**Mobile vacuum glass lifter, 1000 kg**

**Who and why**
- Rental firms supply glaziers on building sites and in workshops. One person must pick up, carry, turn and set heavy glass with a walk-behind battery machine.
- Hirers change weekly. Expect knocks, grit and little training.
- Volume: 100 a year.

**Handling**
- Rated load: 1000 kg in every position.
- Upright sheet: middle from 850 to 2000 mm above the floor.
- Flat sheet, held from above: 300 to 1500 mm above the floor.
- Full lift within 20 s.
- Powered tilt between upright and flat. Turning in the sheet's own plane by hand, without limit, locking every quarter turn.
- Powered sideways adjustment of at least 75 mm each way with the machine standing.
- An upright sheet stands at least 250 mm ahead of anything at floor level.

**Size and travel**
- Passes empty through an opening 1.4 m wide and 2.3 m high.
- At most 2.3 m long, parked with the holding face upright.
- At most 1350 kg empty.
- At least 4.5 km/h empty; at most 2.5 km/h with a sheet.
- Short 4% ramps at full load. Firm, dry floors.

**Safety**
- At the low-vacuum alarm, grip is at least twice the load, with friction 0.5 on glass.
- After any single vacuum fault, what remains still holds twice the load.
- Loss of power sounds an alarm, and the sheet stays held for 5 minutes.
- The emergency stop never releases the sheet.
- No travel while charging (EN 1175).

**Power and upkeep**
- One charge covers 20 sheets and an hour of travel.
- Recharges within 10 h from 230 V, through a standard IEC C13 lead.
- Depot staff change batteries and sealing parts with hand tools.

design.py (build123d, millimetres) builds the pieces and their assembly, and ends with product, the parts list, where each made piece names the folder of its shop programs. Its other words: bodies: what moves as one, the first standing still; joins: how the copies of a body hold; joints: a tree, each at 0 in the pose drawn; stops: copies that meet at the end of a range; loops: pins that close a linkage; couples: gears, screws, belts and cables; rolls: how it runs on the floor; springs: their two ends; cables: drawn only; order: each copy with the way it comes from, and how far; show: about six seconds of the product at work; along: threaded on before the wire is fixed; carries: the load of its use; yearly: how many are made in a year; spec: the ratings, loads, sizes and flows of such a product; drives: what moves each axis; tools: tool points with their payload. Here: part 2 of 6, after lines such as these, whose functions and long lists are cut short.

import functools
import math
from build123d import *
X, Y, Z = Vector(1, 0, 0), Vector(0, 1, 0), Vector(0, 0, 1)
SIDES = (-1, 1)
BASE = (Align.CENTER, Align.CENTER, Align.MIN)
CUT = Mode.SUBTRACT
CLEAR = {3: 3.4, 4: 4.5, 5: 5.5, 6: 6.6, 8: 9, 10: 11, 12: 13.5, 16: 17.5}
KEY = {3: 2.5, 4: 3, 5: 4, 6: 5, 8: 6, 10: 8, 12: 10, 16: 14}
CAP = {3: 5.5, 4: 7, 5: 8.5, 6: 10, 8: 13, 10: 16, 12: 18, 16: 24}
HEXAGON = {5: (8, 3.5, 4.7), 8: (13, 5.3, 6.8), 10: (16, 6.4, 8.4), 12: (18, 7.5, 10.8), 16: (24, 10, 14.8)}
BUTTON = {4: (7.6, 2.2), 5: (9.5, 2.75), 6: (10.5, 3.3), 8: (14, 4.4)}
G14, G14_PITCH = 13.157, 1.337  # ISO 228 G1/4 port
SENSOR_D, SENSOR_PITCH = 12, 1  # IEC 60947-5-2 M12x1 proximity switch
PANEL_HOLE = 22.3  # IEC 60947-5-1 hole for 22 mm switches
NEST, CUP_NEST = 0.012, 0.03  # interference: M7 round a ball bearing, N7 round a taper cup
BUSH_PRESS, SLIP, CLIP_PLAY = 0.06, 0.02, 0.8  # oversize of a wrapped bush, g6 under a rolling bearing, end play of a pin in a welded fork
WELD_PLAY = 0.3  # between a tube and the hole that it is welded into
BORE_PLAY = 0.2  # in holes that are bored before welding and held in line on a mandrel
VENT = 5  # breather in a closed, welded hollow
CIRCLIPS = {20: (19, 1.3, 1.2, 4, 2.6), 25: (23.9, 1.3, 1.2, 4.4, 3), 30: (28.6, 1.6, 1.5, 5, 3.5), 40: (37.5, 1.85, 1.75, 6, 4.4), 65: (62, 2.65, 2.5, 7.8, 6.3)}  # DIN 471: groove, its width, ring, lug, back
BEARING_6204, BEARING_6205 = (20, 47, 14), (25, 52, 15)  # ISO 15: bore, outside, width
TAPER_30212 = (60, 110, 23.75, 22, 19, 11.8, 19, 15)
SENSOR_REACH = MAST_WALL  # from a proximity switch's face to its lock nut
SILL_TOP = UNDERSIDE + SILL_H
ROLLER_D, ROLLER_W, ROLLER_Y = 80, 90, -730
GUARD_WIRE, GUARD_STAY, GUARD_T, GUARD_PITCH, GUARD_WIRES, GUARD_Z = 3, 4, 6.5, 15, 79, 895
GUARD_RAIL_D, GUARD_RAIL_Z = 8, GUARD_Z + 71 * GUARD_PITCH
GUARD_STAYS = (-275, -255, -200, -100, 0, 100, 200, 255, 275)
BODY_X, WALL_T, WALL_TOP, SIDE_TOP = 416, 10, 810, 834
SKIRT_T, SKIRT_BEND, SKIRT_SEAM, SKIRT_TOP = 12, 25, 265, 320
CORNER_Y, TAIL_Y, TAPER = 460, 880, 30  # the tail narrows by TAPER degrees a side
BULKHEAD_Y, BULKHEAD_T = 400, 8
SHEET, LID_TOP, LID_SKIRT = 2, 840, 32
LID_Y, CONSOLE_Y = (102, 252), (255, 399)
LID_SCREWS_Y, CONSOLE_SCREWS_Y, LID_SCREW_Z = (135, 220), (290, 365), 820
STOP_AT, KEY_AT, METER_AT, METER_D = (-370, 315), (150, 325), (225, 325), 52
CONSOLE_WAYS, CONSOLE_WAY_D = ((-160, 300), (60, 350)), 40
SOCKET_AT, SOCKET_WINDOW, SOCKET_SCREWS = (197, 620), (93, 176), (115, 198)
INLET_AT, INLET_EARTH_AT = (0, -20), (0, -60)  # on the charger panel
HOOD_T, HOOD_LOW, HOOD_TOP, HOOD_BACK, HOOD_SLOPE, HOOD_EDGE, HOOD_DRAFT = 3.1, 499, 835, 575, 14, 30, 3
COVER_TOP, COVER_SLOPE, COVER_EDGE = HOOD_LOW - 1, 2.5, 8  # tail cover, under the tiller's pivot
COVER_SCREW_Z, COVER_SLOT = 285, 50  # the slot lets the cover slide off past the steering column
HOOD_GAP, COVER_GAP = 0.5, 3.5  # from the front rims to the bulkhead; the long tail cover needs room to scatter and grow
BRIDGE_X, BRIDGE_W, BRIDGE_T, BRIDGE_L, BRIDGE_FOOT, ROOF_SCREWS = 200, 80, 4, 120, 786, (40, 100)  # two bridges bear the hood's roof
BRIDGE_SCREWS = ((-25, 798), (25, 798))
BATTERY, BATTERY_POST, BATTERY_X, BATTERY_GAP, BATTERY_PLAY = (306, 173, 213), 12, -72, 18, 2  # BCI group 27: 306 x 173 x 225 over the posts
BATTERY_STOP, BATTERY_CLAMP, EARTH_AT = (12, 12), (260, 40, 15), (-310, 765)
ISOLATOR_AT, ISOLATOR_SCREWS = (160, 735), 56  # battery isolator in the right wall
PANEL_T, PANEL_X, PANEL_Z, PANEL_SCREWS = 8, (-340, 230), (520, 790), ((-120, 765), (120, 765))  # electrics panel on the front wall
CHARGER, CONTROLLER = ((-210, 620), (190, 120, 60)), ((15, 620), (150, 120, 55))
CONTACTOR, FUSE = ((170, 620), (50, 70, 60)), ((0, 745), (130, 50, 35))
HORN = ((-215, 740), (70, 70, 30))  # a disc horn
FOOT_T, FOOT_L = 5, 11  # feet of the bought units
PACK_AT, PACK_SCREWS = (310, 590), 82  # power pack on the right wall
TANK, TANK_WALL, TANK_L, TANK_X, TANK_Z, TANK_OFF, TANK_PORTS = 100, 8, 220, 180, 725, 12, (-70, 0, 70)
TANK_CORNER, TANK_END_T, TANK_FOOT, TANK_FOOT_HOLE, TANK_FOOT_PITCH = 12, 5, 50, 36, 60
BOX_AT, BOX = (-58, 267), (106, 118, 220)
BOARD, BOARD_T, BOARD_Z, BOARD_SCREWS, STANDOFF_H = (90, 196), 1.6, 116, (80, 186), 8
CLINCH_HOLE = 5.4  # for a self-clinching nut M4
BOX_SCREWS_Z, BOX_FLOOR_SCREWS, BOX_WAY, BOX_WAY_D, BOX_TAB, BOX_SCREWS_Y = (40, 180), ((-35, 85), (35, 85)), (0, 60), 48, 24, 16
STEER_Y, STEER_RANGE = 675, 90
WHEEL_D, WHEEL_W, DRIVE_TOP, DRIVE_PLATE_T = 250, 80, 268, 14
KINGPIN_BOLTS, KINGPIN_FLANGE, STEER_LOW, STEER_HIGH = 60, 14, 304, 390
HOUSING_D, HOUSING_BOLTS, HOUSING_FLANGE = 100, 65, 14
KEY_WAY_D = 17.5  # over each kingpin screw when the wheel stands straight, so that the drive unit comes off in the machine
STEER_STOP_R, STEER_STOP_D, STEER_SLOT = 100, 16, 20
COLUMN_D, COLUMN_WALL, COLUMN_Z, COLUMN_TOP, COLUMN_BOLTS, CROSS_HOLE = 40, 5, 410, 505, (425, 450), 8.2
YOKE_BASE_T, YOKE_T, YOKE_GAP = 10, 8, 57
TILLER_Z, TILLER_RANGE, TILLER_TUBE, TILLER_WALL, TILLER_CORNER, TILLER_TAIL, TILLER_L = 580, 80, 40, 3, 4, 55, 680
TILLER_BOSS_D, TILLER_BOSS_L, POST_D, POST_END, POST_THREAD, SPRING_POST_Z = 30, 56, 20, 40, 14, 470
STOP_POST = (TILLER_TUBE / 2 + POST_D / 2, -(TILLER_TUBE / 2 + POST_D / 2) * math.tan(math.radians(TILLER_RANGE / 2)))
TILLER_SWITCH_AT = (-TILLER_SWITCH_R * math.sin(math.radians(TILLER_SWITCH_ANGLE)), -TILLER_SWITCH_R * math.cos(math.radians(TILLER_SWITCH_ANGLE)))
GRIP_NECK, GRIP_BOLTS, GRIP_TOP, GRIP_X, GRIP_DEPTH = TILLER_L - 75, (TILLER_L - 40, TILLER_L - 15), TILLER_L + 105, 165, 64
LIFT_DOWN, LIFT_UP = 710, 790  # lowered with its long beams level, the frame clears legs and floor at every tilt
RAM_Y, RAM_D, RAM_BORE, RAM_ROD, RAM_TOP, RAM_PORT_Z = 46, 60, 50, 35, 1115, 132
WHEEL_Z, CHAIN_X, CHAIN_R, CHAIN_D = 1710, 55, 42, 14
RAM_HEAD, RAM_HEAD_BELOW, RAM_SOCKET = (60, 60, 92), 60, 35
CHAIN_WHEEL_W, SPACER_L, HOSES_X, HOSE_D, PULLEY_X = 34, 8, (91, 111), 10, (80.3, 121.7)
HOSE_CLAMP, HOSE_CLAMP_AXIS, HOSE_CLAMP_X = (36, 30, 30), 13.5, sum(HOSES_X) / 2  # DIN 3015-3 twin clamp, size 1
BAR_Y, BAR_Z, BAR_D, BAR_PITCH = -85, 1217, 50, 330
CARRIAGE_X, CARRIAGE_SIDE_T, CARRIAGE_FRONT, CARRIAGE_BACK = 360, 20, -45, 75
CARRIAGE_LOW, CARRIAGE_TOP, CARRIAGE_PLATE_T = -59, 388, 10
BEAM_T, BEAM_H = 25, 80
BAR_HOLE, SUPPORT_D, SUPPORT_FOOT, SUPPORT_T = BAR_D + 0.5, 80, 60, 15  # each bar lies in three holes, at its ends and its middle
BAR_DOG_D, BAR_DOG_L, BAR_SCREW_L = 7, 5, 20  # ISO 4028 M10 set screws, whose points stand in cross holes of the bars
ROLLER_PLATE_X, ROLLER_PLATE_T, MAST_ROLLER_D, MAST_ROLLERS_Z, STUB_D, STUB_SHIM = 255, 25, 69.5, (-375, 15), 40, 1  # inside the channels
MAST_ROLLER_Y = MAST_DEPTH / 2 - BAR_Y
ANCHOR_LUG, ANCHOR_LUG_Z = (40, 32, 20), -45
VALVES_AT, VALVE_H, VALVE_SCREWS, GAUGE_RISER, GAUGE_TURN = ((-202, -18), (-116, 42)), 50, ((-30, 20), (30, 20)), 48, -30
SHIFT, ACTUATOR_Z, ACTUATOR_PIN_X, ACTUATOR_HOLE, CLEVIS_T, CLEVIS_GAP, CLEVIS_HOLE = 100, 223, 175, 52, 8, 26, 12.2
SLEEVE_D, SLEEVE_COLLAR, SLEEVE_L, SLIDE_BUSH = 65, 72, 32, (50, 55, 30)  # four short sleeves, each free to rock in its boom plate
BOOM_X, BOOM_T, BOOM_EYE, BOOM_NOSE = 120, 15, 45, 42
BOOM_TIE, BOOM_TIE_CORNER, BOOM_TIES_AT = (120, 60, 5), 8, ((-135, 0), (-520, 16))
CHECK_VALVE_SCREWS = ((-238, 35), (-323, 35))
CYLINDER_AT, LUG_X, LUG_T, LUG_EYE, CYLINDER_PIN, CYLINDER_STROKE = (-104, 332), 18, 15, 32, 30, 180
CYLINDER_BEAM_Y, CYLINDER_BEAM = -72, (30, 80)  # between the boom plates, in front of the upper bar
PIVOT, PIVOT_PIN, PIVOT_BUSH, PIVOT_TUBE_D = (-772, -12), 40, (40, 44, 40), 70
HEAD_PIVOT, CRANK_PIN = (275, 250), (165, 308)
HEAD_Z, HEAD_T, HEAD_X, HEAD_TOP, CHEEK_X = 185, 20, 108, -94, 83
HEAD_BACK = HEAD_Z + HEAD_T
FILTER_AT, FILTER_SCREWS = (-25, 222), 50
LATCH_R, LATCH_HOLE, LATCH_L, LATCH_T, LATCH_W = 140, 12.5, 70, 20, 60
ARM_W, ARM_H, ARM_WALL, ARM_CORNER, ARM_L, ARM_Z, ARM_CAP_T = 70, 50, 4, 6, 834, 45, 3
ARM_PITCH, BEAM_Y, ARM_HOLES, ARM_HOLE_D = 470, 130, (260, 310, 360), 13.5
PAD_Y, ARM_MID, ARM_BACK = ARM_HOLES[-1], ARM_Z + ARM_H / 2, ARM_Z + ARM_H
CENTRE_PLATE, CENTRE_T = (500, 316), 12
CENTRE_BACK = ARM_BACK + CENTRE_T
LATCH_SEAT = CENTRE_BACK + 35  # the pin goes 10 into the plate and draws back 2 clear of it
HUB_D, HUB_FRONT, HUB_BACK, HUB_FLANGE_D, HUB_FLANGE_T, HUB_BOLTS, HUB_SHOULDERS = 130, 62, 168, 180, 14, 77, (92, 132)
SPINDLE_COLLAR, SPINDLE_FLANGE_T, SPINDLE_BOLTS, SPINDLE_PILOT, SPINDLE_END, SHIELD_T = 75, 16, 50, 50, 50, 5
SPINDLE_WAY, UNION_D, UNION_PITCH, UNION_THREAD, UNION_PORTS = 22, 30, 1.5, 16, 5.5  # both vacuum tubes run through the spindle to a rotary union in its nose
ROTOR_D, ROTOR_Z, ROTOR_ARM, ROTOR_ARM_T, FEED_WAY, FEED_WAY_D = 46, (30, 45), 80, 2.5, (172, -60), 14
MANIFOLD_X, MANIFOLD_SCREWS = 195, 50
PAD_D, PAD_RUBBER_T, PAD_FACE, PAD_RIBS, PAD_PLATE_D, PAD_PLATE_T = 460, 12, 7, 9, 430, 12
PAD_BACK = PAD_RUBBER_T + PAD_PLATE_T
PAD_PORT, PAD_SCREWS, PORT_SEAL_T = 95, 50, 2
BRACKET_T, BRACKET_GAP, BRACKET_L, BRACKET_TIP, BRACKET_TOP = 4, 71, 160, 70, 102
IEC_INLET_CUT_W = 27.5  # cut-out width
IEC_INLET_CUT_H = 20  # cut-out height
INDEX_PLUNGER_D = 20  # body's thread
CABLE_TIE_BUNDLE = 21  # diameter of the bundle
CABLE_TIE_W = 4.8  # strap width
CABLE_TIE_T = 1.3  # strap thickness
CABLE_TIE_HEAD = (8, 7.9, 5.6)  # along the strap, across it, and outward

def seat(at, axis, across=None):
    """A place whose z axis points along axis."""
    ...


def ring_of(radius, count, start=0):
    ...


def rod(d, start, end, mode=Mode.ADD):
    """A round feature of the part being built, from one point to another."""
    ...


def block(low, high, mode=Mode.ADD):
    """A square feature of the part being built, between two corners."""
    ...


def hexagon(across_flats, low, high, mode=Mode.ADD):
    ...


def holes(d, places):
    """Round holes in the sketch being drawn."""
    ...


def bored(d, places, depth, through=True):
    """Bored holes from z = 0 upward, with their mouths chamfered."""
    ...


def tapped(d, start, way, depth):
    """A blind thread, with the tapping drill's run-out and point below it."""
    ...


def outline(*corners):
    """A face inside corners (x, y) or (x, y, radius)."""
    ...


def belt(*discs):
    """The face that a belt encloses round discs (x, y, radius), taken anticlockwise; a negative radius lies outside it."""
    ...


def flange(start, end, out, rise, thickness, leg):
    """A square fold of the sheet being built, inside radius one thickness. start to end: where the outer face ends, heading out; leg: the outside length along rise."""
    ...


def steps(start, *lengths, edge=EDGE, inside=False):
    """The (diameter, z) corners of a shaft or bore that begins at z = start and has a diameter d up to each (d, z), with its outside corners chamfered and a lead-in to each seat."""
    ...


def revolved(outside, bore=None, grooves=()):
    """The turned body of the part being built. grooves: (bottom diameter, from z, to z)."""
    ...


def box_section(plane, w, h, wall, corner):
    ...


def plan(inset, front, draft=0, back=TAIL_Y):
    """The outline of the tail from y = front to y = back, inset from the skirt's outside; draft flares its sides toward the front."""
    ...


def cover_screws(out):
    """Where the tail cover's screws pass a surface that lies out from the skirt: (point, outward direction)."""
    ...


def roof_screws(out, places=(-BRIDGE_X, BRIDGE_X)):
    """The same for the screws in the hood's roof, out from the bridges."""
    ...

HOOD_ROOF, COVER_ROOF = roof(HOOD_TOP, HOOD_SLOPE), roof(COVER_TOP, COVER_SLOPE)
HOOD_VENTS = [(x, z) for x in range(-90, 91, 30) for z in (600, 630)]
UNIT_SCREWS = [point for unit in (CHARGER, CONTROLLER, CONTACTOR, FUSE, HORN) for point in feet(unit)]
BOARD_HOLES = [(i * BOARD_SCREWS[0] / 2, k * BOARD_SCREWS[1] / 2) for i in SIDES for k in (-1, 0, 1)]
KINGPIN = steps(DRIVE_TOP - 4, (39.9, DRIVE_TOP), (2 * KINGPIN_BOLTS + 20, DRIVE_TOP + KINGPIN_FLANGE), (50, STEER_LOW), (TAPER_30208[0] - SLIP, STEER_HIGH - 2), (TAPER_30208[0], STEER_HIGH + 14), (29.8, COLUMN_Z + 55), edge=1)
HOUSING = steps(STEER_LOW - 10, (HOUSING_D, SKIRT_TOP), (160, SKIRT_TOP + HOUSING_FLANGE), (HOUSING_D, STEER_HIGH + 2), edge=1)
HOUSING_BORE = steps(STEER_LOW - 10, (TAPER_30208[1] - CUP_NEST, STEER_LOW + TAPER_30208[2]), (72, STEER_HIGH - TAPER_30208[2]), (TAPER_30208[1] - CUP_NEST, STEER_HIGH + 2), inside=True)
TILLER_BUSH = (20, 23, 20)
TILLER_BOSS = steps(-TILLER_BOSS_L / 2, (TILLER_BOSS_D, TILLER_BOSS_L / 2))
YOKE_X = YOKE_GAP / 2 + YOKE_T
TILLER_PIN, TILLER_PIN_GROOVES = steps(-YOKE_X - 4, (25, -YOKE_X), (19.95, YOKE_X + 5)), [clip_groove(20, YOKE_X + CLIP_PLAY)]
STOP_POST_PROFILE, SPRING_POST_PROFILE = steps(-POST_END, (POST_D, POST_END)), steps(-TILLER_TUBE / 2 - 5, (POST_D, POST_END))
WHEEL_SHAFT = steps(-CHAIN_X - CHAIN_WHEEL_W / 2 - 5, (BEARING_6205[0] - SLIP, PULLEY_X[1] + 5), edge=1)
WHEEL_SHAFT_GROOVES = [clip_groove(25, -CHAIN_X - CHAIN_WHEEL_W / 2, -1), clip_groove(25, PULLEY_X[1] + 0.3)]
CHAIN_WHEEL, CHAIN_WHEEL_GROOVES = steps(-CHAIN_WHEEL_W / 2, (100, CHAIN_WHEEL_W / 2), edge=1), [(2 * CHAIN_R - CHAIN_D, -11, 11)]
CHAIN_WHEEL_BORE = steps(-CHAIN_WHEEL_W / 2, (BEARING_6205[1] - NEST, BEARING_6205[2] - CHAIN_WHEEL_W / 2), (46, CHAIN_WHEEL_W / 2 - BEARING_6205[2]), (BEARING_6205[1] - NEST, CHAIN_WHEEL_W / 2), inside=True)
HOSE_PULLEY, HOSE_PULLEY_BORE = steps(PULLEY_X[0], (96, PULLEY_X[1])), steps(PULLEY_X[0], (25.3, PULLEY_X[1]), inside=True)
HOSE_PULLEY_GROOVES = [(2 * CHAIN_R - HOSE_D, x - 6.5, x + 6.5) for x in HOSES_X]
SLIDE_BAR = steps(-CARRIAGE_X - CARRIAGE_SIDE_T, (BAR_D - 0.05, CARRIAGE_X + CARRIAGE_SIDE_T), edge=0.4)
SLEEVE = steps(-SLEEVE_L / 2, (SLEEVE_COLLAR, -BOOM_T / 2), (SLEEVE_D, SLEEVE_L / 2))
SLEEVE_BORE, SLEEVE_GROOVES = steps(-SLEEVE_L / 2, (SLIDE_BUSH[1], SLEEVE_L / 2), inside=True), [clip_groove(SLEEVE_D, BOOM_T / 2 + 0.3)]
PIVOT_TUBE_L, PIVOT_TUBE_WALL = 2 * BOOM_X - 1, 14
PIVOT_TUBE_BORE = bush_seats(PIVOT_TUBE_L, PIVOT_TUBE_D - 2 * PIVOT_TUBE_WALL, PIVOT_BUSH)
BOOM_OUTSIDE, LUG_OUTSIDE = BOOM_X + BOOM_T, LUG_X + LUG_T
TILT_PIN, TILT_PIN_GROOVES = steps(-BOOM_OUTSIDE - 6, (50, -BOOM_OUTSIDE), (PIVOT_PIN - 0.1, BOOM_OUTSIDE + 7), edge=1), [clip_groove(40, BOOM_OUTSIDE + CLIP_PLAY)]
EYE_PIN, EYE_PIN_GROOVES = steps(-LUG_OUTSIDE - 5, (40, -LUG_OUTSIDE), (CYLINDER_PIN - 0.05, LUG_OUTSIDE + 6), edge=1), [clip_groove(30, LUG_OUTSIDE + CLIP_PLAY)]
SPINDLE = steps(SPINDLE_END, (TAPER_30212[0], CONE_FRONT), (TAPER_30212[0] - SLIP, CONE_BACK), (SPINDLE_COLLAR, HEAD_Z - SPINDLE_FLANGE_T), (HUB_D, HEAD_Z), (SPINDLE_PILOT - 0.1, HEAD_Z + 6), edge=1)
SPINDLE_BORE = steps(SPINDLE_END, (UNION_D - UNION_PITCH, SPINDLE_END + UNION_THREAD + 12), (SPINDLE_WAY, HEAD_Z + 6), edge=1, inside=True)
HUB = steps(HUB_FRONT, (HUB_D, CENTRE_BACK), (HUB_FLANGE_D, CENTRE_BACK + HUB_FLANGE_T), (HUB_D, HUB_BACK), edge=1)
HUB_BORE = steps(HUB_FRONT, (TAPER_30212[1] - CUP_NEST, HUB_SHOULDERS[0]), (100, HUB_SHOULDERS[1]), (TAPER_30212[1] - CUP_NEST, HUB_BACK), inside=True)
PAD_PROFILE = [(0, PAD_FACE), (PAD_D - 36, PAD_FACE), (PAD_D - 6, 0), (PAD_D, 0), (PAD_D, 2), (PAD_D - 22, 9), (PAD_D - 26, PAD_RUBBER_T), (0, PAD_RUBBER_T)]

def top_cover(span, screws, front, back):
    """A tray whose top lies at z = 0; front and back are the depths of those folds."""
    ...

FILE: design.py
def make_console():
    with BuildPart() as console:
        add(top_cover(CONSOLE_Y, CONSOLE_SCREWS_Y, 16, LID_TOP - WALL_TOP))
        with BuildSketch():
            for d, places in ((PANEL_HOLE, [STOP_AT, KEY_AT]), (METER_D + 0.4, [METER_AT]), (CONSOLE_WAY_D, CONSOLE_WAYS), (BOX_WAY_D, [Vector(BOX_AT) + Vector(BOX_WAY)]), (CLEAR[5], [Vector(BOX_AT) + Vector(p) for p in BOX_FLOOR_SCREWS])):
                with Locations(*places):
                    Circle(d / 2)
            with Locations(KEY_AT):
                Rectangle(3.2, 13, align=(Align.CENTER, Align.MIN))  # IEC 60947-5-1 notch against turning
        extrude(amount=-SHEET, mode=CUT)
    return console.part


def make_charger_panel():
    with BuildPart() as panel:
        with BuildSketch():
            RectangleRounded(SOCKET_SCREWS[0] + 20, SOCKET_SCREWS[1] + 20, 5)
            with Locations(INLET_AT):
                Rectangle(IEC_INLET_CUT_W, IEC_INLET_CUT_H, mode=CUT)  # IEC 60320 C14 snap-in cut-out
            holes(CLEAR[5], [INLET_EARTH_AT])
            with GridLocations(*SOCKET_SCREWS, 2, 2):
                Circle(CLEAR[5] / 2, mode=CUT)
        extrude(amount=SHEET)
    return panel.part


def make_electrics_panel():
    with BuildPart() as panel:
        with BuildSketch():
            add(outline(*[(PANEL_X[i], PANEL_Z[k], 8) for i, k in ((0, 0), (1, 0), (1, 1), (0, 1))]))
            holes(CLEAR[8], PANEL_SCREWS)
            holes(5, [*UNIT_SCREWS, EARTH_AT])
        extrude(amount=PANEL_T)
    return panel.part


def formed_body(inset, low, front, back, top, edge):
    """The solid under the surface of a formed cover whose roof is the plane top; inset 0 is its inside."""
    with BuildPart() as body:
        with BuildSketch(Plane.XY.offset(low)):
            add(plan(inset, front, HOOD_DRAFT, back))
        extrude(amount=2 * HOOD_TOP)
        split(bisect_by=top.offset(-HOOD_T - inset), keep=Keep.BOTTOM)
        fillet(body.faces().sort_by(Axis.Z)[-1].edges().filter_by(lambda line: line.center().Y > front + 1), edge - inset)
    return body.part


HOOD_FORM, COVER_FORM = (HOOD_BACK, HOOD_ROOF, HOOD_EDGE), (TAIL_Y, COVER_ROOF, COVER_EDGE)


def formed_shell(low, gap, form, screws):
    with BuildPart() as shell:
        add(formed_body(-HOOD_T, low, BULKHEAD_Y - 10, *form))
        add(formed_body(0, 0, BULKHEAD_Y - 20, *form), mode=CUT)
        split(bisect_by=Plane.ZX.offset(BULKHEAD_Y + gap))
        for at, way in screws:
            rod(CLEAR[6], at + way, at - way * 2 * HOOD_T, CUT)
    return shell.part


def make_rear_hood():
    with BuildPart() as hood:
        add(formed_shell(HOOD_LOW, HOOD_GAP, HOOD_FORM, roof_screws(HOOD_T)))
        for x, z in HOOD_VENTS:
            rod(10, (x, HOOD_BACK - 1, z), (x, HOOD_BACK + 2 * HOOD_T, z), CUT)
    return hood.part


def make_tail_cover():
    with BuildPart() as cover:
        add(formed_shell(SKIRT_SEAM, COVER_GAP, COVER_FORM, cover_screws(HOOD_T)))
        with BuildSketch(Plane.XY.offset(SKIRT_SEAM)):
            with Locations((0, BULKHEAD_Y)):
                SlotCenterToCenter(2 * (STEER_Y - BULKHEAD_Y), COVER_SLOT, rotation=90)
        extrude(amount=COVER_TOP, mode=CUT)
    return cover.part


def make_hood_bridge():
    slope = math.radians(HOOD_SLOPE)
    down, under = Vector(math.cos(slope), -math.sin(slope)), Vector(-math.sin(slope), -math.cos(slope))
    knee = Vector(0, HOOD_TOP - HOOD_T / math.cos(slope))
    tip, crook = knee + down * BRIDGE_L, knee + under * BRIDGE_T + down * BRIDGE_T * (1 + math.sin(slope)) / math.cos(slope)
    with BuildPart() as bridge:
        with BuildSketch(Plane.YZ):
            add(outline((0, BRIDGE_FOOT), (knee.X, knee.Y, 2 * BRIDGE_T), *[(at.X, at.Y) for at in (tip, tip + under * BRIDGE_T)], (crook.X, crook.Y, BRIDGE_T), (BRIDGE_T, BRIDGE_FOOT)))
        extrude(amount=BRIDGE_W / 2, both=True)
        for x, z in BRIDGE_SCREWS:
            rod(CLEAR[6], (x, 0, z), (x, BRIDGE_T, z), CUT)
        for at, way in roof_screws(0, [0]):
            rod(6, at - Y * BULKHEAD_Y + way, at - Y * BULKHEAD_Y - way * (BRIDGE_T + 1), CUT)
    return bridge.part


def make_box_base():
    x = BOX[0] / 2 - 3 * SHEET
    with BuildPart() as base:
        block((-x, 0, 2 * SHEET), (x, SHEET, BOX[2] - 2 * SHEET))
        flange((2 - x, 0, 2 * SHEET), (x - 2, 0, 2 * SHEET), -Z, Y, SHEET, BOX[1] - 3 * SHEET)
        for s in SIDES:
            flange((s * x, 0, 4 * SHEET), (s * x, 0, BOX[2] - 2 * SHEET), X * s, Y, SHEET, BOX_TAB)
        for z in BOX_SCREWS_Z:
            rod(CLINCH_HOLE, (-BOX[0], BOX_SCREWS_Y, z), (BOX[0], BOX_SCREWS_Y, z), CUT)
        for d, at in [(BOX_WAY_D, BOX_WAY), *[(CLEAR[5], p) for p in BOX_FLOOR_SCREWS]]:
            rod(d, (*at, 0), (*at, SHEET), CUT)
        for u, v in BOARD_HOLES:
            rod(4.2, (u, 0, BOARD_Z + v), (u, SHEET, BOARD_Z + v), CUT)
    return base.part


def make_box_cover():
    x, top = BOX[0] / 2 - 2 * SHEET, BOX[2] - 2 * SHEET
    with BuildPart() as cover:
        block((-x, BOX[1] - SHEET, 0), (x, BOX[1], top))
        flange((2 - x, BOX[1], top), (x - 2, BOX[1], top), Z, -Y, SHEET, BOX[1])
        for s in SIDES:
            flange((s * x, BOX[1], 0), (s * x, BOX[1], top - SHEET), X * s, -Y, SHEET, BOX[1])
        for z in BOX_SCREWS_Z:
            rod(CLEAR[4], (-BOX[0], BOX_SCREWS_Y, z), (BOX[0], BOX_SCREWS_Y, z), CUT)
        for u, v in [(0, 0), *ring_of(10, 6)]:
            rod(4, (u, BOX[1] - SHEET, 170 + v), (u, BOX[1], 170 + v), CUT)  # the buzzer sounds through these
    return cover.part


def make_relay_board():
    with BuildPart() as board:
        Box(*BOARD, BOARD_T, align=BASE)
        with Locations(*BOARD_HOLES):
            Hole(1.6)
    return board.part


def make_tank_tube():
    with BuildPart() as tube:
        extrude(box_section(Plane.YZ, TANK, TANK, TANK_WALL, TANK_CORNER), TANK_L / 2, both=True)
        for x in TANK_PORTS:
            rod(G14, (x, 0, 0), (x, TANK, 0), CUT)
    return tube.part


@functools.cache
def make_tank_end():
    half = TANK / 2 + 6
    with BuildPart() as end:
        block((0, 2 * TANK_END_T, -half), (TANK_END_T, TANK_OFF + TANK + 6, half))
        flange((0, 2 * TANK_END_T, -half), (0, 2 * TANK_END_T, half), -Y, X, TANK_END_T, TANK_FOOT)
        for s in SIDES:
            rod(CLEAR[6], (TANK_FOOT_HOLE, 0, s * TANK_FOOT_PITCH / 2), (TANK_FOOT_HOLE, TANK_END_T, s * TANK_FOOT_PITCH / 2), CUT)
    return end.part


# ---- Steering and tiller


def make_kingpin():
    with BuildPart() as kingpin:
        revolved(KINGPIN)
        for x, y in ring_of(KINGPIN_BOLTS, 4):
            rod(CLEAR[10], (x, y, DRIVE_TOP), (x, y, STEER_LOW), CUT)
        for z in COLUMN_BOLTS:
            rod(CROSS_HOLE, (-COLUMN_D, 0, z), (COLUMN_D, 0, z), CUT)
    return kingpin.part


def make_steering_housing():
    with BuildPart() as housing:
        revolved(HOUSING, HOUSING_BORE)
        for x, y in ring_of(HOUSING_BOLTS, 4, 45):
            rod(CLEAR[10], (x, y, SKIRT_TOP), (x, y, STEER_HIGH), CUT)
        for x, y in ring_of(KINGPIN_BOLTS, 4):
            rod(KEY_WAY_D, (x, y, SKIRT_TOP), (x, y, STEER_HIGH), CUT)
    return housing.part


def make_steering_column():
    with BuildPart() as column:
        Cylinder(COLUMN_D / 2, COLUMN_TOP - COLUMN_Z, align=BASE)
        Cylinder(COLUMN_D / 2 - COLUMN_WALL, COLUMN_TOP - COLUMN_Z, align=BASE, mode=CUT)
        for z in COLUMN_BOLTS:
            rod(CROSS_HOLE, (-COLUMN_D, 0, z - COLUMN_Z), (COLUMN_D, 0, z - COLUMN_Z), CUT)
    return column.part


def make_yoke_base():
    with BuildPart() as base:
        with BuildSketch():
            RectangleRounded(2 * YOKE_X + 18, 100, 10)
        extrude(amount=YOKE_BASE_T)
    return base.part


def make_yoke_cheek():
    foot = COLUMN_TOP + YOKE_BASE_T - TILLER_Z
    with BuildPart() as cheek:
        with BuildSketch():
            add(belt((-45, foot, 0), (45, foot, 0), (*STOP_POST, 20), (0, 0, 24), (*TILLER_SWITCH_AT, 15)))
            holes(TILLER_BUSH[0], [(0, 0)])
            holes(POST_D + WELD_PLAY, [STOP_POST])
            holes(SENSOR_D, [TILLER_SWITCH_AT])
        extrude(amount=YOKE_T)
    return cheek.part


def post(profile):
    with BuildPart() as pin:
        revolved(profile)
        tapped(6, (0, 0, POST_END), -Z, POST_THREAD)
    return pin.part


def make_stop_post():
    return post(STOP_POST_PROFILE)


def make_spring_post():
    return post(SPRING_POST_PROFILE)


def make_tiller_arm():
    with BuildPart() as arm:
        extrude(box_section(Plane.XY.offset(-TILLER_TAIL), TILLER_TUBE, TILLER_TUBE, TILLER_WALL, TILLER_CORNER), TILLER_TAIL + TILLER_L)
        for d, z in ((TILLER_BOSS_D + 0.25, 0), (POST_D + 0.25, SPRING_POST_Z)):
            rod(d, (-TILLER_TUBE, 0, z), (TILLER_TUBE, 0, z), CUT)
        for z in GRIP_BOLTS:
            rod(CLEAR[8], (0, -TILLER_TUBE, z), (0, TILLER_TUBE, z), CUT)
    return arm.part


def make_tiller_boss():
    with BuildPart() as boss:
        revolved(TILLER_BOSS)
        Hole(TILLER_BUSH[1] / 2)
    return boss.part


def make_tiller_pin():
    with BuildPart() as pin:
        revolved(TILLER_PIN, grooves=TILLER_PIN_GROOVES)
    return pin.part


# ---- Lift


def make_ram_head():
    with BuildPart() as head:
        block((-RAM_HEAD[0] / 2, -RAM_HEAD[1] / 2, -RAM_HEAD_BELOW), (RAM_HEAD[0] / 2, RAM_HEAD[1] / 2, RAM_HEAD[2] - RAM_HEAD_BELOW))
        bored(RAM_ROD + 0.1, [(0, 0, -RAM_HEAD_BELOW)], RAM_SOCKET, through=False)
        rod(BEARING_6205[0], (-RAM_HEAD[0], 0, 0), (RAM_HEAD[0], 0, 0), CUT)
        for z in (0, RAM_SOCKET / 2 - RAM_HEAD_BELOW):
            rod(8, (0, 0, z), (0, -RAM_HEAD[1], z), CUT)
    return head.part


def make_wheel_shaft():
    with BuildPart() as shaft:
        revolved(WHEEL_SHAFT, grooves=WHEEL_SHAFT_GROOVES)
    return shaft.part


def make_chain_wheel():
    with BuildPart() as wheel:
        revolved(CHAIN_WHEEL, CHAIN_WHEEL_BORE, CHAIN_WHEEL_GROOVES)
    return wheel.part


def make_hose_pulley():
    with BuildPart() as pulley:
        revolved(HOSE_PULLEY, HOSE_PULLEY_BORE, HOSE_PULLEY_GROOVES)
    return pulley.part


# ---- Carriage


def make_carriage_side():
    with BuildPart() as side:
        with BuildSketch():
            add(outline(*[(y, z, 3) for y, z in ((CARRIAGE_FRONT, CARRIAGE_LOW), (CARRIAGE_BACK - 10, CARRIAGE_LOW), (CARRIAGE_BACK - 10, CARRIAGE_TOP), (CARRIAGE_FRONT, CARRIAGE_TOP))]))
            holes(CLEAR[16], [(0, ACTUATOR_Z)])
        extrude(amount=CARRIAGE_SIDE_T)
        bored(BAR_HOLE, [(0, 0), (0, BAR_PITCH)], CARRIAGE_SIDE_T)
        for z, edge in ((0, CARRIAGE_FRONT), (BAR_PITCH, CARRIAGE_BACK)):  # set screws, which press each bar the way that the boom does
            rod(10, (0, z, CARRIAGE_SIDE_T / 2), (edge, z, CARRIAGE_SIDE_T / 2), CUT)
    return side.part


def make_carriage_bottom():
    with BuildPart() as plate:
        block((-CARRIAGE_X, CARRIAGE_FRONT, 0), (CARRIAGE_X, CARRIAGE_BACK, CARRIAGE_PLATE_T))
    return plate.part


def make_carriage_top():
    with BuildPart() as plate:
        add(make_carriage_bottom())
        with Locations(*[(x + u, y + v) for x, y in VALVES_AT for u, v in VALVE_SCREWS]):
            Hole(2.5)
    return plate.part


def make_carriage_beam():
    with BuildPart() as beam:
        block((-CARRIAGE_X, -BEAM_T, 0), (CARRIAGE_X, 0, BEAM_H))
        rod(6, (HOSE_CLAMP_X, 0, BEAM_H / 2), (HOSE_CLAMP_X, -BEAM_T, BEAM_H / 2), CUT)  # for the hose clamp on the lower beam
    return beam.part


def make_bar_support():
    foot = CARRIAGE_BACK - BEAM_T
    with BuildPart() as support:
        with BuildSketch():
            add(belt((foot, -SUPPORT_FOOT / 2, 0), (foot, SUPPORT_FOOT / 2, 0), (0, 0, SUPPORT_D / 2)))
        extrude(amount=SUPPORT_T)
        bored(BAR_HOLE, [(0, 0)], SUPPORT_T)
    return support.part


def make_roller_plate():
    low, back = SILL_TOP + LIFT_DOWN - BAR_Z, MAST_ROLLER_Y + 40
    with BuildPart() as plate:  # its tail carries the lower roller and lands on the sill
        with BuildSketch():
            add(outline((CARRIAGE_BACK, CARRIAGE_LOW), (MAST_ROLLER_Y - 36, low, 10), (back, low, 10), (back, CARRIAGE_TOP, 15), (CARRIAGE_BACK, CARRIAGE_TOP)))
        extrude(amount=ROLLER_PLATE_T)
        bored(STUB_D, [(MAST_ROLLER_Y, z) for z in MAST_ROLLERS_Z], ROLLER_PLATE_T)
    return plate.part


def make_anchor_lug():
    with BuildPart() as lug:
        with BuildSketch():
            add(outline((-ANCHOR_LUG[0] / 2, 0), (ANCHOR_LUG[0] / 2, 0), (ANCHOR_LUG[0] / 2, ANCHOR_LUG[1], 15), (-ANCHOR_LUG[0] / 2, ANCHOR_LUG[1], 15)))
            holes(CLEAR[12], [(0, RAM_Y - CHAIN_R - BAR_Y - CARRIAGE_BACK)])
        extrude(amount=ANCHOR_LUG[2])
    return lug.part


def make_slide_bar():
    with BuildPart() as bar:
        revolved(SLIDE_BAR)
        for z in (s * (CARRIAGE_X + CARRIAGE_SIDE_T / 2) for s in SIDES):
            rod(BAR_DOG_D + 0.2, (0, -BAR_D, z), (0, BAR_D, z), CUT)
    return bar.part


# ---- Boom


@functools.cache
def make_slide_sleeve():
    with BuildPart() as sleeve:
        revolved(SLEEVE, SLEEVE_BORE, SLEEVE_GROOVES)
    return sleeve.part


def make_boom_plate():
    lobe = [(CYLINDER_BEAM_Y + 2, CYLINDER_AT[1] + rise, 10) for rise in (33, -40)]
    with BuildPart() as plate:
        with BuildSketch():
            add(belt((0, 0, BOOM_EYE), (0, BAR_PITCH, BOOM_EYE), *lobe, (-140, 176, -80), (*PIVOT, BOOM_NOSE), (-560, -424, -400)))
            holes(ACTUATOR_HOLE, [(0, ACTUATOR_Z)])
            holes(CLEAR[8], CHECK_VALVE_SCREWS)
        extrude(amount=BOOM_T)
        bored(SLEEVE_D + BORE_PLAY, [(0, 0), (0, BAR_PITCH)], BOOM_T)
        bored(PIVOT_PIN + BORE_PLAY, [PIVOT], BOOM_T)
        rod(8, (*PIVOT, BOOM_T / 2), (PIVOT[0], PIVOT[1] - BOOM_NOSE - 5, BOOM_T / 2), CUT)  # set screw
    return plate.part


def make_boom_tie():
    with BuildPart() as tie:
        extrude(box_section(Plane.YZ, *BOOM_TIE, BOOM_TIE_CORNER), BOOM_X, both=True)
        rod(VENT, (0, 0, 0), (0, 0, -BOOM_TIE[1]), CUT)
    return tie.part


def make_cylinder_beam():
    with BuildPart() as beam:
        block((-BOOM_X, 0, -CYLINDER_BEAM[1] / 2), (BOOM_X, CYLINDER_BEAM[0], CYLINDER_BEAM[1] / 2))
    return beam.part


def make_cylinder_lug():
    foot = CYLINDER_BEAM_Y - CYLINDER_AT[0]
    with BuildPart() as lug:
        with BuildSketch():
            add(belt((foot, -35, 0), (foot, 35, 0), (0, 0, LUG_EYE)))
        extrude(amount=LUG_T)
        bored(CYLINDER_PIN + BORE_PLAY, [(0, 0)], LUG_T)
        rod(8, (0, 0, LUG_T / 2), (0, -BOOM_EYE, LUG_T / 2), CUT)  # set screw
    return lug.part


def make_actuator_clevis():
    reach = ACTUATOR_PIN_X - BOOM_OUTSIDE
    with BuildPart() as clevis:
        with BuildSketch():
            add(belt((0, -42, 0), (reach, 0, 16), (0, 42, 0)))
            holes(CLEVIS_HOLE, [(reach, 0)])
        extrude(amount=CLEVIS_T)
    return clevis.part


def make_tilt_pin():
    with BuildPart() as pin:
        revolved(TILT_PIN, grooves=TILT_PIN_GROOVES)
    return pin.part


def make_eye_pin():
    with BuildPart() as pin:
        revolved(EYE_PIN, grooves=EYE_PIN_GROOVES)
    return pin.part


# ---- Tilt head


def make_head_plate():
    with BuildPart() as plate:
        with BuildSketch():
            add(outline((-HEAD_X, HEAD_TOP, 6), (HEAD_X, HEAD_TOP, 6), (HEAD_X, HEAD_PIVOT[0], 6), (-HEAD_X, HEAD_PIVOT[0], 6)))
            holes(SPINDLE_PILOT + 0.2, [(0, 0)])
            holes(CLEAR[12], ring_of(SPINDLE_BOLTS, 6))
        extrude(amount=HEAD_T)
    return plate.part


def make_head_cheek():
    with BuildPart() as cheek:
        with BuildSketch():
            add(belt((HEAD_TOP + 10, HEAD_BACK, 0), (*HEAD_PIVOT, HEAD_PIVOT[1] - HEAD_BACK), (HEAD_TOP + 20, HEAD_BACK + 20, 10)))
            holes(PIVOT_TUBE_D + WELD_PLAY, [HEAD_PIVOT])
            holes(5, [(FILTER_AT[0] + s * FILTER_SCREWS / 2, FILTER_AT[1]) for s in SIDES])
        extrude(amount=LUG_T)
    return cheek.part


def make_crank_lug():
    with BuildPart() as lug:
        with BuildSketch():
            add(belt((85, HEAD_BACK, 0), (*HEAD_PIVOT, HEAD_PIVOT[1] - HEAD_BACK), (*CRANK_PIN, LUG_EYE)))
            holes(PIVOT_TUBE_D + WELD_PLAY, [HEAD_PIVOT])
        extrude(amount=LUG_T)
        bored(CYLINDER_PIN + BORE_PLAY, [CRANK_PIN], LUG_T)
        rod(8, (*CRANK_PIN, LUG_T / 2), (CRANK_PIN[0], CRANK_PIN[1] + LUG_EYE + 1, LUG_T / 2), CUT)  # set screw
    return lug.part


def make_pivot_tube():
    with BuildPart() as tube:
        revolved([(PIVOT_TUBE_D, -PIVOT_TUBE_L / 2), (PIVOT_TUBE_D, PIVOT_TUBE_L / 2)], PIVOT_TUBE_BORE)
    return tube.part


def make_latch_post():
    with BuildPart() as post:
        block((-LATCH_W / 2, -LATCH_T, 0), (LATCH_W / 2, 0, HEAD_BACK - LATCH_SEAT))
    return post.part


def make_latch_plate():
    with BuildPart() as plate:
        block((-LATCH_W / 2, -LATCH_L, -LATCH_T), (LATCH_W / 2, 0, 0))
        with Locations((0, -LATCH_R - HEAD_TOP)):
            Hole(INDEX_PLUNGER_D / 2)  # M20x1.5 for the index plunger
    return plate.part


def make_spindle():
    with BuildPart() as spindle:
        revolved(SPINDLE, SPINDLE_BORE)
        rod(UNION_D, (0, 0, SPINDLE_END), (0, 0, SPINDLE_END + UNION_THREAD + 3), CUT)  # M30x1.5 for the rotary union
        for x, y in ring_of(SPINDLE_BOLTS, 6):
            rod(12, (x, y, HEAD_Z - SPINDLE_FLANGE_T), (x, y, HEAD_Z), CUT)
    return spindle.part

def make_bearing_shield():
    with BuildPart() as shield:
        Cylinder(TAPER_30212[1] / 2 - 1, SHIELD_T, align=BASE)
        Hole(TAPER_30212[0] / 2 + 0.3)
    return shield.part


# ---- Pad frame


def make_hub():
    with BuildPart() as hub:
        revolved(HUB, HUB_BORE)
        for x, y in ring_of(HUB_BOLTS, 6):
            rod(CLEAR[10], (x, y, CENTRE_BACK), (x, y, HUB_BACK), CUT)
    return hub.part


def make_centre_plate():
    with BuildPart() as plate:
        with BuildSketch():
            RectangleRounded(*CENTRE_PLATE, 10)
            holes(HUB_D + 0.4, [(0, 0)])
            holes(10, ring_of(HUB_BOLTS, 6))
            holes(LATCH_HOLE, ring_of(LATCH_R, 4))
            holes(6, [(0, -ROTOR_ARM)])
            holes(FEED_WAY_D, [(s * FEED_WAY[0], FEED_WAY[1]) for s in SIDES])
            holes(5, [(s * MANIFOLD_X, k * MANIFOLD_SCREWS / 2) for s in SIDES for k in SIDES])
        extrude(amount=CENTRE_T)
    return plate.part


def cross_arm(places):
    with BuildPart() as arm:
        extrude(box_section(Plane.XZ, ARM_W, ARM_H, ARM_WALL, ARM_CORNER), ARM_L / 2, both=True)
        for y in places:
            rod(ARM_HOLE_D, (-ARM_W, y, 0), (ARM_W, y, 0), CUT)
    return arm.part


def make_inner_arm():
    return cross_arm([s * y for s in SIDES for y in ARM_HOLES])


def make_outer_arm():
    return cross_arm([0, *[s * y for s in SIDES for y in ARM_HOLES]])


@functools.cache
def make_frame_beam():
    with BuildPart() as beam:
        extrude(box_section(Plane.YZ, ARM_W, ARM_H, ARM_WALL, ARM_CORNER), (ARM_PITCH - ARM_W) / 2, both=True)
        rod(VENT, (0, 0, 0), (0, ARM_W, 0), CUT)
    return beam.part


@functools.cache
def make_arm_cap():
    with BuildPart() as cap:
        with BuildSketch():
            RectangleRounded(ARM_W - ARM_WALL, ARM_H - ARM_WALL, ARM_CORNER - ARM_WALL / 2)
        extrude(amount=ARM_CAP_T)
    return cap.part


@functools.cache
def make_pad_bracket():
    x, ear = BRACKET_GAP / 2 - BRACKET_T, PAD_BACK + 16
    with BuildPart() as bracket:
        block((-x, -BRACKET_L / 2, PAD_BACK), (x, BRACKET_L / 2, PAD_BACK + BRACKET_T))
        for s in SIDES:
            flange((s * x, -BRACKET_L / 2, PAD_BACK), (s * x, BRACKET_L / 2, PAD_BACK), X * s, Z, BRACKET_T, BRACKET_TOP - PAD_BACK + 1)
        with BuildSketch(Plane.YZ):
            add(outline((-BRACKET_L / 2, 0), (BRACKET_L / 2, 0), (BRACKET_L / 2, ear + 6, 6), (BRACKET_TIP / 2, BRACKET_TOP, 10), (-BRACKET_TIP / 2, BRACKET_TOP, 10), (-BRACKET_L / 2, ear + 6, 6)))
            holes(ARM_HOLE_D, [(0, ARM_MID)])
            for s in SIDES:
                add(outline((s * 22, ear + 7, 4), (s * 66, ear + 7, 4), (s * 22, BRACKET_TOP - 4, 4)), mode=CUT)
        extrude(amount=ARM_W, both=True, mode=Mode.INTERSECT)
        with Locations(*[(0, s * PAD_SCREWS) for s in SIDES]):
            Cylinder(CLEAR[10] / 2, 2 * ear, mode=CUT)
    return bracket.part


@functools.cache
def make_pad_plate():
    with BuildPart() as plate:
        with BuildSketch():
            Circle(PAD_PLATE_D / 2)
            holes(G14, [(PAD_PORT, 0)])
            holes(10, [(0, s * PAD_SCREWS) for s in SIDES])
        extrude(amount=PAD_PLATE_T)
    return plate.part


@functools.cache
def make_pad_rubber():
    with BuildPart() as rubber:
        with BuildSketch(Plane.XZ):
            add(outline(*[(d / 2, z) for d, z in PAD_PROFILE]))
        revolve(axis=Axis.Z)
        with BuildSketch(Plane.XY.offset(PAD_FACE)):  # ribs on which the sheet rests, with air ways between them
            with PolarLocations(PAD_D / 4 - 7, PAD_RIBS, 30):
                SlotOverall(PAD_D / 2 - 32, 5)
        extrude(amount=-3)
        with Locations((PAD_PORT, 0)):
            Hole(4)
    return rubber.part


# ---- Standard parts


def shank(d, length):
    revolved([(d - 0.24 * min(d, 5), -length), (d, 0.12 * min(d, 5) - length), (d, 0)])


@functools.cache
def make_cap_screw(d, length):
    with BuildPart() as screw:
        shank(d, length)
        revolved([(CAP[d], 0), (CAP[d], 0.9 * d), (0.9 * CAP[d], d)])
        hexagon(KEY[d], 0.45 * d, d, CUT)
    return screw.part


@functools.cache
def make_button_screw(d, length):
    head, high = BUTTON[d]
    with BuildPart() as screw:
        shank(d, length)
        with BuildSketch(Plane.XZ):
            with BuildLine():
                Polyline((0.2 * head, high), (0, high), (0, 0), (head / 2, 0), (head / 2, 0.15 * high))
                RadiusArc((head / 2, 0.15 * high), (0.2 * head, high), -0.55 * head)
            make_face()
        revolve(axis=Axis.Z)
        hexagon(KEY[d - 1 if d < 8 else 6], 0.35 * high, high, CUT)
    return screw.part


@functools.cache
def make_hexagon_bolt(d, length):
    with BuildPart() as bolt:
        shank(d, length)
        hexagon(HEXAGON[d][0], 0, HEXAGON[d][1])
    return bolt.part


@functools.cache
def make_set_screw(d, length):
    with BuildPart() as screw:
        shank(d, length)
        hexagon(d / 2, -min(0.7 * d, length / 2), 0, CUT)
    return screw.part


def make_dog_screw():
    with BuildPart() as screw:
        revolved([(BAR_DOG_D, -BAR_SCREW_L), (BAR_DOG_D, BAR_DOG_L - BAR_SCREW_L), (10, BAR_DOG_L - BAR_SCREW_L), (10, 0)])
        hexagon(5, -6, 0, CUT)
    return screw.part


def make_clinch_nut():
    with BuildPart() as nut:
        revolved([(CLINCH_HOLE, -0.9), (CLINCH_HOLE, 0), (7.9, 0), (7.9, 2)], [(4, -0.9), (4, 2)])
    return nut.part


@functools.cache
def make_nut(d, nylon=False):
    flats, _, high = HEXAGON[d]
    with BuildPart() as nut:
        hexagon(flats, 0, high)
        if nylon:
            revolved([(0.94 * flats, high), (0.8 * flats, high + 0.3 * d)])
        Hole(d / 2)
    return nut.part


@functools.cache
def make_ring(bore, outside, length):
    """A washer, shim, spacer or standoff."""
    with BuildPart() as ring:
        Cylinder(outside / 2, length, align=BASE)
        Hole(bore / 2)
    return ring.part


@functools.cache
def make_race(bore, outside, width):
    with BuildPart() as ring:
        revolved(steps(0, (outside, width)), steps(0, (bore, width), inside=True))
    return ring.part


def make_inner_ring(bearing):
    return make_race(bearing[0], bearing[0] + 0.32 * (bearing[1] - bearing[0]), bearing[2])


def make_outer_ring(bearing):
    return make_race(bearing[0] + 0.32 * (bearing[1] - bearing[0]) + 0.6, bearing[1], bearing[2])


def make_shank_screw(d, length):
    with BuildPart() as screw:
        revolved(steps(0, (d, length), edge=1))
        block((-1.25, -d, length - 4), (1.25, d, length), CUT)
    return screw.part


@functools.cache
def make_bush(size):
    with BuildPart() as bush:
        revolved(steps(0, (size[1] + BUSH_PRESS, size[2]), edge=0.4), steps(0, (size[0], size[2]), edge=0.3, inside=True))
    return bush.part


@functools.cache
def make_circlip(d):
    groove, _, thickness, lug, back = CIRCLIPS[d]
    with BuildPart() as ring:
        with BuildSketch():
            with Locations((0, 0.2 * back)):
                Circle(groove / 2 + 0.8 * back)
            with Locations((0, -0.3 * groove)):
                Rectangle(3 * lug, groove, align=(Align.CENTER, Align.MAX))
            Circle(groove / 2 + lug, mode=Mode.INTERSECT)
            Circle(groove / 2, mode=CUT)
            Rectangle(0.9 * lug, groove, align=(Align.CENTER, Align.MAX), mode=CUT)
            holes(2, [(s * lug, -math.sqrt((groove / 2 + lug / 2) ** 2 - lug**2)) for s in SIDES])
        extrude(amount=thickness)
    return ring.part


def raceway(bearing, z):
    """The radius of a taper bearing's outer raceway, z above the cup's back."""
    return (bearing[0] + bearing[1]) / 4 + 0.25 * bearing[5] + z * math.tan(math.radians(bearing[7]))


@functools.cache
def make_taper_cup(bearing):
    with BuildPart() as cup:
        revolved([(bearing[1] - 3, 0), (bearing[1], 1.5), (bearing[1], bearing[4])], [(2 * raceway(bearing, z) + 0.08, z) for z in (0, bearing[4])])
    return cup.part


@functools.cache
def make_taper_cone(bearing):
    bore, _, width, cone_width, _, roller, rollers, angle = bearing
    low, high, lean = width - 0.87 * cone_width, width - 0.19 * cone_width, math.radians(angle)
    inner = [2 * (raceway(bearing, z) - roller / math.cos(lean)) + 0.6 for z in (low, high)]
    middle = (low + high) / 2
    with BuildPart() as cone:
        revolved([(inner[0], width - cone_width), (inner[0], low), (inner[1], high), (inner[1] + 0.7 * roller, high + 1.5), (inner[1] + 0.7 * roller, width)], [(bore, width - cone_width), (bore, width - 1), (bore + 2, width)])
        with PolarLocations(raceway(bearing, middle) - roller / 2 / math.cos(lean), rollers):
            with Locations(Location((0, 0, middle), (0, angle, 0))):
                Cylinder(roller / 2, 0.6 * cone_width)
    return cone.part


def make_shaft_seal(d, outside, width):
    wall = (outside - d) / 2
    lip = [(0.3, 0.28), (0.25, 0.42), (0.36, 0.8), (0.3, 0.95), (0.23, 0.95), (0, 0.72), (0.2, 0.28), (0.22, 0)]
    with BuildPart() as seal:
        with BuildSketch(Plane.XZ):
            add(outline(*[(d / 2 + a * wall, b * width) for a, b in ((0.93, 0), (1, 0.1), (1, 1), (0.74, 1), (0.74, 0.28))], *[(d / 2 + a * width, b * width) for a, b in lip]))
        revolve(axis=Axis.Z)
    return seal.part


def make_slotted_nut(d, outside, width):
    with BuildPart() as nut:
        revolved([(outside, 0), (outside, 0.7 * width), (outside - 0.6 * width, width)], [(d, 0), (d, width)])
        with PolarLocations(outside / 2, 4):
            Box(6, 7, 2 * width, mode=CUT)
    return nut.part


@functools.cache
def make_grommet(hole, bore, panel):
    with BuildPart() as grommet:
        revolved(steps(-panel - 2.2, (hole + 8, 2.2), edge=0.8), steps(-panel - 2.2, (bore, 2.2), edge=0.8, inside=True), [(hole, -panel, 0)])
    return grommet.part


def make_ring_lug():
    with BuildPart() as lug:
        Cylinder(5, 1, align=BASE)
        block((0, -2.5, 0), (12, 2.5, 1))
        rod(5, (8, 0, 2.7), (18, 0, 2.7))
        Hole(2.65)
    return lug.part


def clip_middle(bore):
    return Vector(12.5 + bore / 2, 0, 3.5 + bore / 2)


def make_hose_clip(bore):
    middle = clip_middle(bore)
    with BuildPart() as clip:
        block((-8, -7, 0), (middle.X + 6, 7, 2))
        rod(bore + 5, middle - Y * 7, middle + Y * 7)
        rod(bore, middle - Y * 7, middle + Y * 7, CUT)
        Hole(CLEAR[6] / 2)
    return clip.part


def make_cable_tie():
    with BuildPart() as tie:
        Cylinder(CABLE_TIE_BUNDLE / 2 + CABLE_TIE_T, CABLE_TIE_W)
        with Locations((CABLE_TIE_BUNDLE / 2 + CABLE_TIE_HEAD[2] / 2, 0, 0)):
            Box(CABLE_TIE_HEAD[2], *CABLE_TIE_HEAD[:2])
        Cylinder(CABLE_TIE_BUNDLE / 2, CABLE_TIE_HEAD[1], mode=CUT)
    return tie.part


def make_hose_clamp():
    with BuildPart() as clamp:
        Box(*HOSE_CLAMP, align=BASE)
        for x in HOSES_X:
            rod(HOSE_D, *[(x - HOSE_CLAMP_X, s * HOSE_CLAMP[1], HOSE_CLAMP_AXIS) for s in SIDES], CUT)
        Hole(CLEAR[6] / 2)
    return clamp.part


def make_guard_mesh():
    with BuildPart() as mesh:
        with Locations(*[seat((0, GUARD_T - GUARD_WIRE / 2, k * GUARD_PITCH), X, Z) for k in range(GUARD_WIRES)]):
            Cylinder(GUARD_WIRE / 2, 2 * GUARD_STAYS[-1] + 6)
        rod(GUARD_RAIL_D, *[(s * (GUARD_STAYS[-1] + 4), GUARD_T - GUARD_RAIL_D / 2, GUARD_RAIL_Z - GUARD_Z) for s in SIDES])
        with Locations(*[(x, GUARD_STAY / 2, -4) for x in GUARD_STAYS]):
            Cylinder(GUARD_STAY / 2, (GUARD_WIRES - 1) * GUARD_PITCH + 8, align=BASE)
    return mesh.part


# ---- Bought units


def make_load_roller():
    inner = ROLLER_W / 2 - BEARING_6204[2]
    with BuildPart() as roller:
        revolved(steps(-ROLLER_W / 2, (ROLLER_D, ROLLER_W / 2), edge=3), steps(-ROLLER_W / 2, (BEARING_6204[1] - NEST, -inner), (41, inner), (BEARING_6204[1] - NEST, ROLLER_W / 2), inside=True))
    return roller.part


def make_drive_case():
    axle = WHEEL_D / 2
    with BuildPart() as case:
        with BuildSketch(Plane.XY.offset(DRIVE_TOP)):
            add(belt((0, 0, 75), (0, STEER_STOP_R, 18)))
        extrude(amount=-DRIVE_PLATE_T)
        for s, thickness in ((-1, 30), (1, 18)):  # the gear housing and the motor's bracket, each side of the wheel
            with BuildSketch(Plane.YZ.offset(s * (WHEEL_W / 2 + 1))):
                add(belt((0, axle, 92), (35, DRIVE_TOP - 2, 0), (-35, DRIVE_TOP - 2, 0)))
            extrude(amount=s * thickness)
        rod(140, (-WHEEL_W / 2 - 1, 0, axle), (WHEEL_W / 2 + 1, 0, axle))
        rod(40, (0, 0, DRIVE_TOP - 5), (0, 0, DRIVE_TOP), CUT)
        rod(STEER_STOP_D, (0, STEER_STOP_R, DRIVE_TOP - DRIVE_PLATE_T), (0, STEER_STOP_R, DRIVE_TOP), CUT)
        for x, y in ring_of(KINGPIN_BOLTS, 4):
            rod(10, (x, y, DRIVE_TOP - DRIVE_PLATE_T), (x, y, DRIVE_TOP), CUT)
    return case.part


def make_drive_wheel():
    with BuildPart() as wheel:
        revolved(steps(-WHEEL_W / 2, (WHEEL_D, WHEEL_W / 2), edge=6), steps(-WHEEL_W / 2, (140.1, WHEEL_W / 2), inside=True))
    return wheel.part


def make_traction_motor():
    with BuildPart() as motor:
        revolved(steps(0, (140, 10), (124, 92), (128, 106), edge=2))
        block((55, -30, 30), (82, 30, 80))  # terminal box with its keyed plugs
    return motor.part


def make_traction_brake():
    with BuildPart() as brake:
        revolved(steps(0, (128, 9), (118, 17), (128, 48), edge=1))
        block((60, -8, 22), (74, 8, 40))
    return brake.part


def make_proximity_switch():
    with BuildPart() as switch:
        rod(SENSOR_D, (0, 0, 0), (0, 0, 40))
        hexagon(17, SENSOR_REACH, SENSOR_REACH + 4)
        rod(10, (0, 0, 40), (0, 0, 50))  # M12 plug
    return switch.part


def make_tiller_head():
    half = TILLER_TUBE / 2
    with BuildPart() as head:
        with BuildSketch(Plane.XZ):
            add(outline((-30, GRIP_NECK, 5), (30, GRIP_NECK, 5), (30, TILLER_L, 10), (64, TILLER_L + 30, 20), (36, GRIP_TOP, 8), (-36, GRIP_TOP, 8), (-64, TILLER_L + 30, 20), (-30, TILLER_L, 10)))
        extrude(amount=GRIP_DEPTH / 2, both=True)
        block((-half - 0.1, -half - 0.1, GRIP_NECK), (half + 0.1, half + 0.1, TILLER_L), CUT)
        block((-10, -44, GRIP_NECK), (10, -30, GRIP_NECK + 24))  # keyed plug
        for z in GRIP_BOLTS:
            rod(CLEAR[8], (0, -40, z), (0, 40, z), CUT)
        for x in (-40, -20, 20, 40):  # lift, lower, tilt and shift keys
            rod(14, (x, -30, TILLER_L + 60), (x, -35, TILLER_L + 60))
    return head.part


@functools.cache
def make_tiller_grip():
    with BuildPart() as grip:
        with BuildLine(Plane.XZ) as loop:
            FilletPolyline((20, GRIP_NECK + 37), (GRIP_X, TILLER_L - 20), (70, TILLER_L + 48), (40, TILLER_L + 48), radius=18)
        with BuildSketch(Plane(loop.line @ 0, z_dir=loop.line % 0)):
            Circle(14)
        sweep(path=loop.line)
        add(make_tiller_head(), mode=CUT)
        block((0, -40, GRIP_NECK), (30, 40, TILLER_L), CUT)
    return grip.part


def make_belly_switch():
    with BuildPart() as button:
        Box(58, 54, 18, align=BASE)
        fillet(button.edges().group_by(Axis.Z)[-1], 10)
    return button.part


def cased(case):
    """The case and two feet of a unit that is screwed to a flat face."""
    Box(*case, align=BASE)
    Box(case[0] + 4 * FOOT_L, 24, FOOT_T, align=BASE)
    for s in SIDES:
        rod(CLEAR[5], (s * (case[0] / 2 + FOOT_L), 0, 0), (s * (case[0] / 2 + FOOT_L), 0, FOOT_T), CUT)


def make_charger():
    case = CHARGER[1]
    with BuildPart() as charger:
        cased(case)
        with Locations((0, 0, case[2])), GridLocations(14, 0, 12, 1):
            Box(8, case[1], 20, mode=CUT)
        for x in (-60, 0, 60):
            block((x - 12, case[1] / 2, 15), (x + 12, case[1] / 2 + 8, 35))  # mains, drive-inhibit and battery plugs
    return charger.part


def make_controller():
    case = CONTROLLER[1]
    with BuildPart() as controller:
        cased(case)
        for x in (-54, -18, 18, 54):  # B-, M1, M2, B+
            rod(14, (x, -40, case[2]), (x, -40, case[2] + 8))
        block((-60, 20, case[2]), (60, 44, case[2] + 8))  # keyed signal plugs
    return controller.part


def make_contactor():
    case = CONTACTOR[1]
    with BuildPart() as contactor:
        cased(case)
        for s in SIDES:
            rod(12, (s * 14, 20, case[2]), (s * 14, 20, case[2] + 8))
        block((-10, -30, case[2]), (10, -18, case[2] + 8))
    return contactor.part


FUSE_WAYS = {"battery": (50, 0), "contactor": (-50, 0), "charger": (-27, 12), "key": (-27, -12), "vacuum": (0, -12), "shift in": (27, 12), "shift": (27, -12)}


def make_fuse_holder():
    case = FUSE[1]
    with BuildPart() as holder:
        cased(case)
        for name, at in FUSE_WAYS.items():
            rod(14 if name in ("battery", "contactor") else 8, (*at, case[2]), (*at, case[2] + 8))
    return holder.part


def make_horn():
    d, _, depth = HORN[1]
    with BuildPart() as horn:
        cased((d, 24, FOOT_T))
        Cylinder(d / 2, depth, align=BASE)
        fillet(horn.edges().group_by(Axis.Z)[-1], 5)
        block((-8, -30, depth), (8, -18, depth + 8))  # two-pole plug
    return horn.part


def make_battery():
    with BuildPart() as battery:
        Box(*BATTERY, align=BASE)
        fillet(battery.edges().filter_by(Axis.Z), 6)
        for s in SIDES:
            rod(18, (s * 120, -55, BATTERY[2]), (s * 120, -55, BATTERY[2] + BATTERY_POST))
    return battery.part


def make_isolator_body():
    with BuildPart() as body:
        block((-18, -ISOLATOR_SCREWS / 2 - 8, -8), (18, ISOLATOR_SCREWS / 2 + 8, 0))
        revolved(steps(-45, (44, 0), (22, WALL_T + 12), edge=1))
        rod(12.2, (0, 0, 0), (0, 0, WALL_T + 12), CUT)
        rod(18, (0, 0, 3.3), (0, 0, 6.7), CUT)  # bayonet: the key comes out only when off
        block((-2, 0, 5), (2, 9, WALL_T + 12), CUT)
        for s in SIDES:
            rod(12, (0, s * 12, -45), (0, s * 12, -55))
            rod(5, (0, s * ISOLATOR_SCREWS / 2, 0), (0, s * ISOLATOR_SCREWS / 2, -8), CUT)
    return body.part


def make_isolator_key():
    with BuildPart() as key:
        rod(12, (0, 0, 0.2), (0, 0, WALL_T + 20))
        rod(3, (0, 0, 5), (8.5, 0, 5))
        with BuildSketch(Plane.XY.offset(WALL_T + 14)):
            SlotOverall(50, 13)
        extrude(amount=14)
    return key.part


PACK_AXIS, PACK_VALVES_X, PACK_VALVES_Y = -65, (-100, -65, -30), -95


def make_power_pack():
    with BuildPart() as pack:
        block((2 * PACK_AXIS, -65, -35), (0, 65, 35))
        block((-120, -115, -35), (-10, -65, 35))  # relief, check, lowering and tilt valves
        for x in PACK_VALVES_X:
            rod(30, (x, PACK_VALVES_Y, 35), (x, PACK_VALVES_Y, 85))  # their coils
            rod(17, (x, PACK_VALVES_Y, -35), (x, PACK_VALVES_Y, -50))  # G3/8 hose adaptors
        rod(18, (PACK_VALVES_X[0], -115, 0), (PACK_VALVES_X[0], -130, 0))  # lowers the load by hand when the power has failed
        for d, top in ((120, 47), (114, 220)):  # motor
            rod(d, (PACK_AXIS, 0, 0), (PACK_AXIS, 0, top))
        with BuildSketch(Plane.XY.offset(-35)):  # the tank ends above the batteries' way out
            with Locations((-125, 0)):
                RectangleRounded(160, 126, 15)
        extrude(amount=-145)
        block((-160, -25, 130), (-115, 25, 195))  # start contactor
        rod(28, (-58, 0, -100), (-20, 0, -68))  # filler, toward the door
        for s in SIDES:
            rod(10, (0, s * PACK_SCREWS / 2, 0), (-22, s * PACK_SCREWS / 2, 0), CUT)
    return pack.part
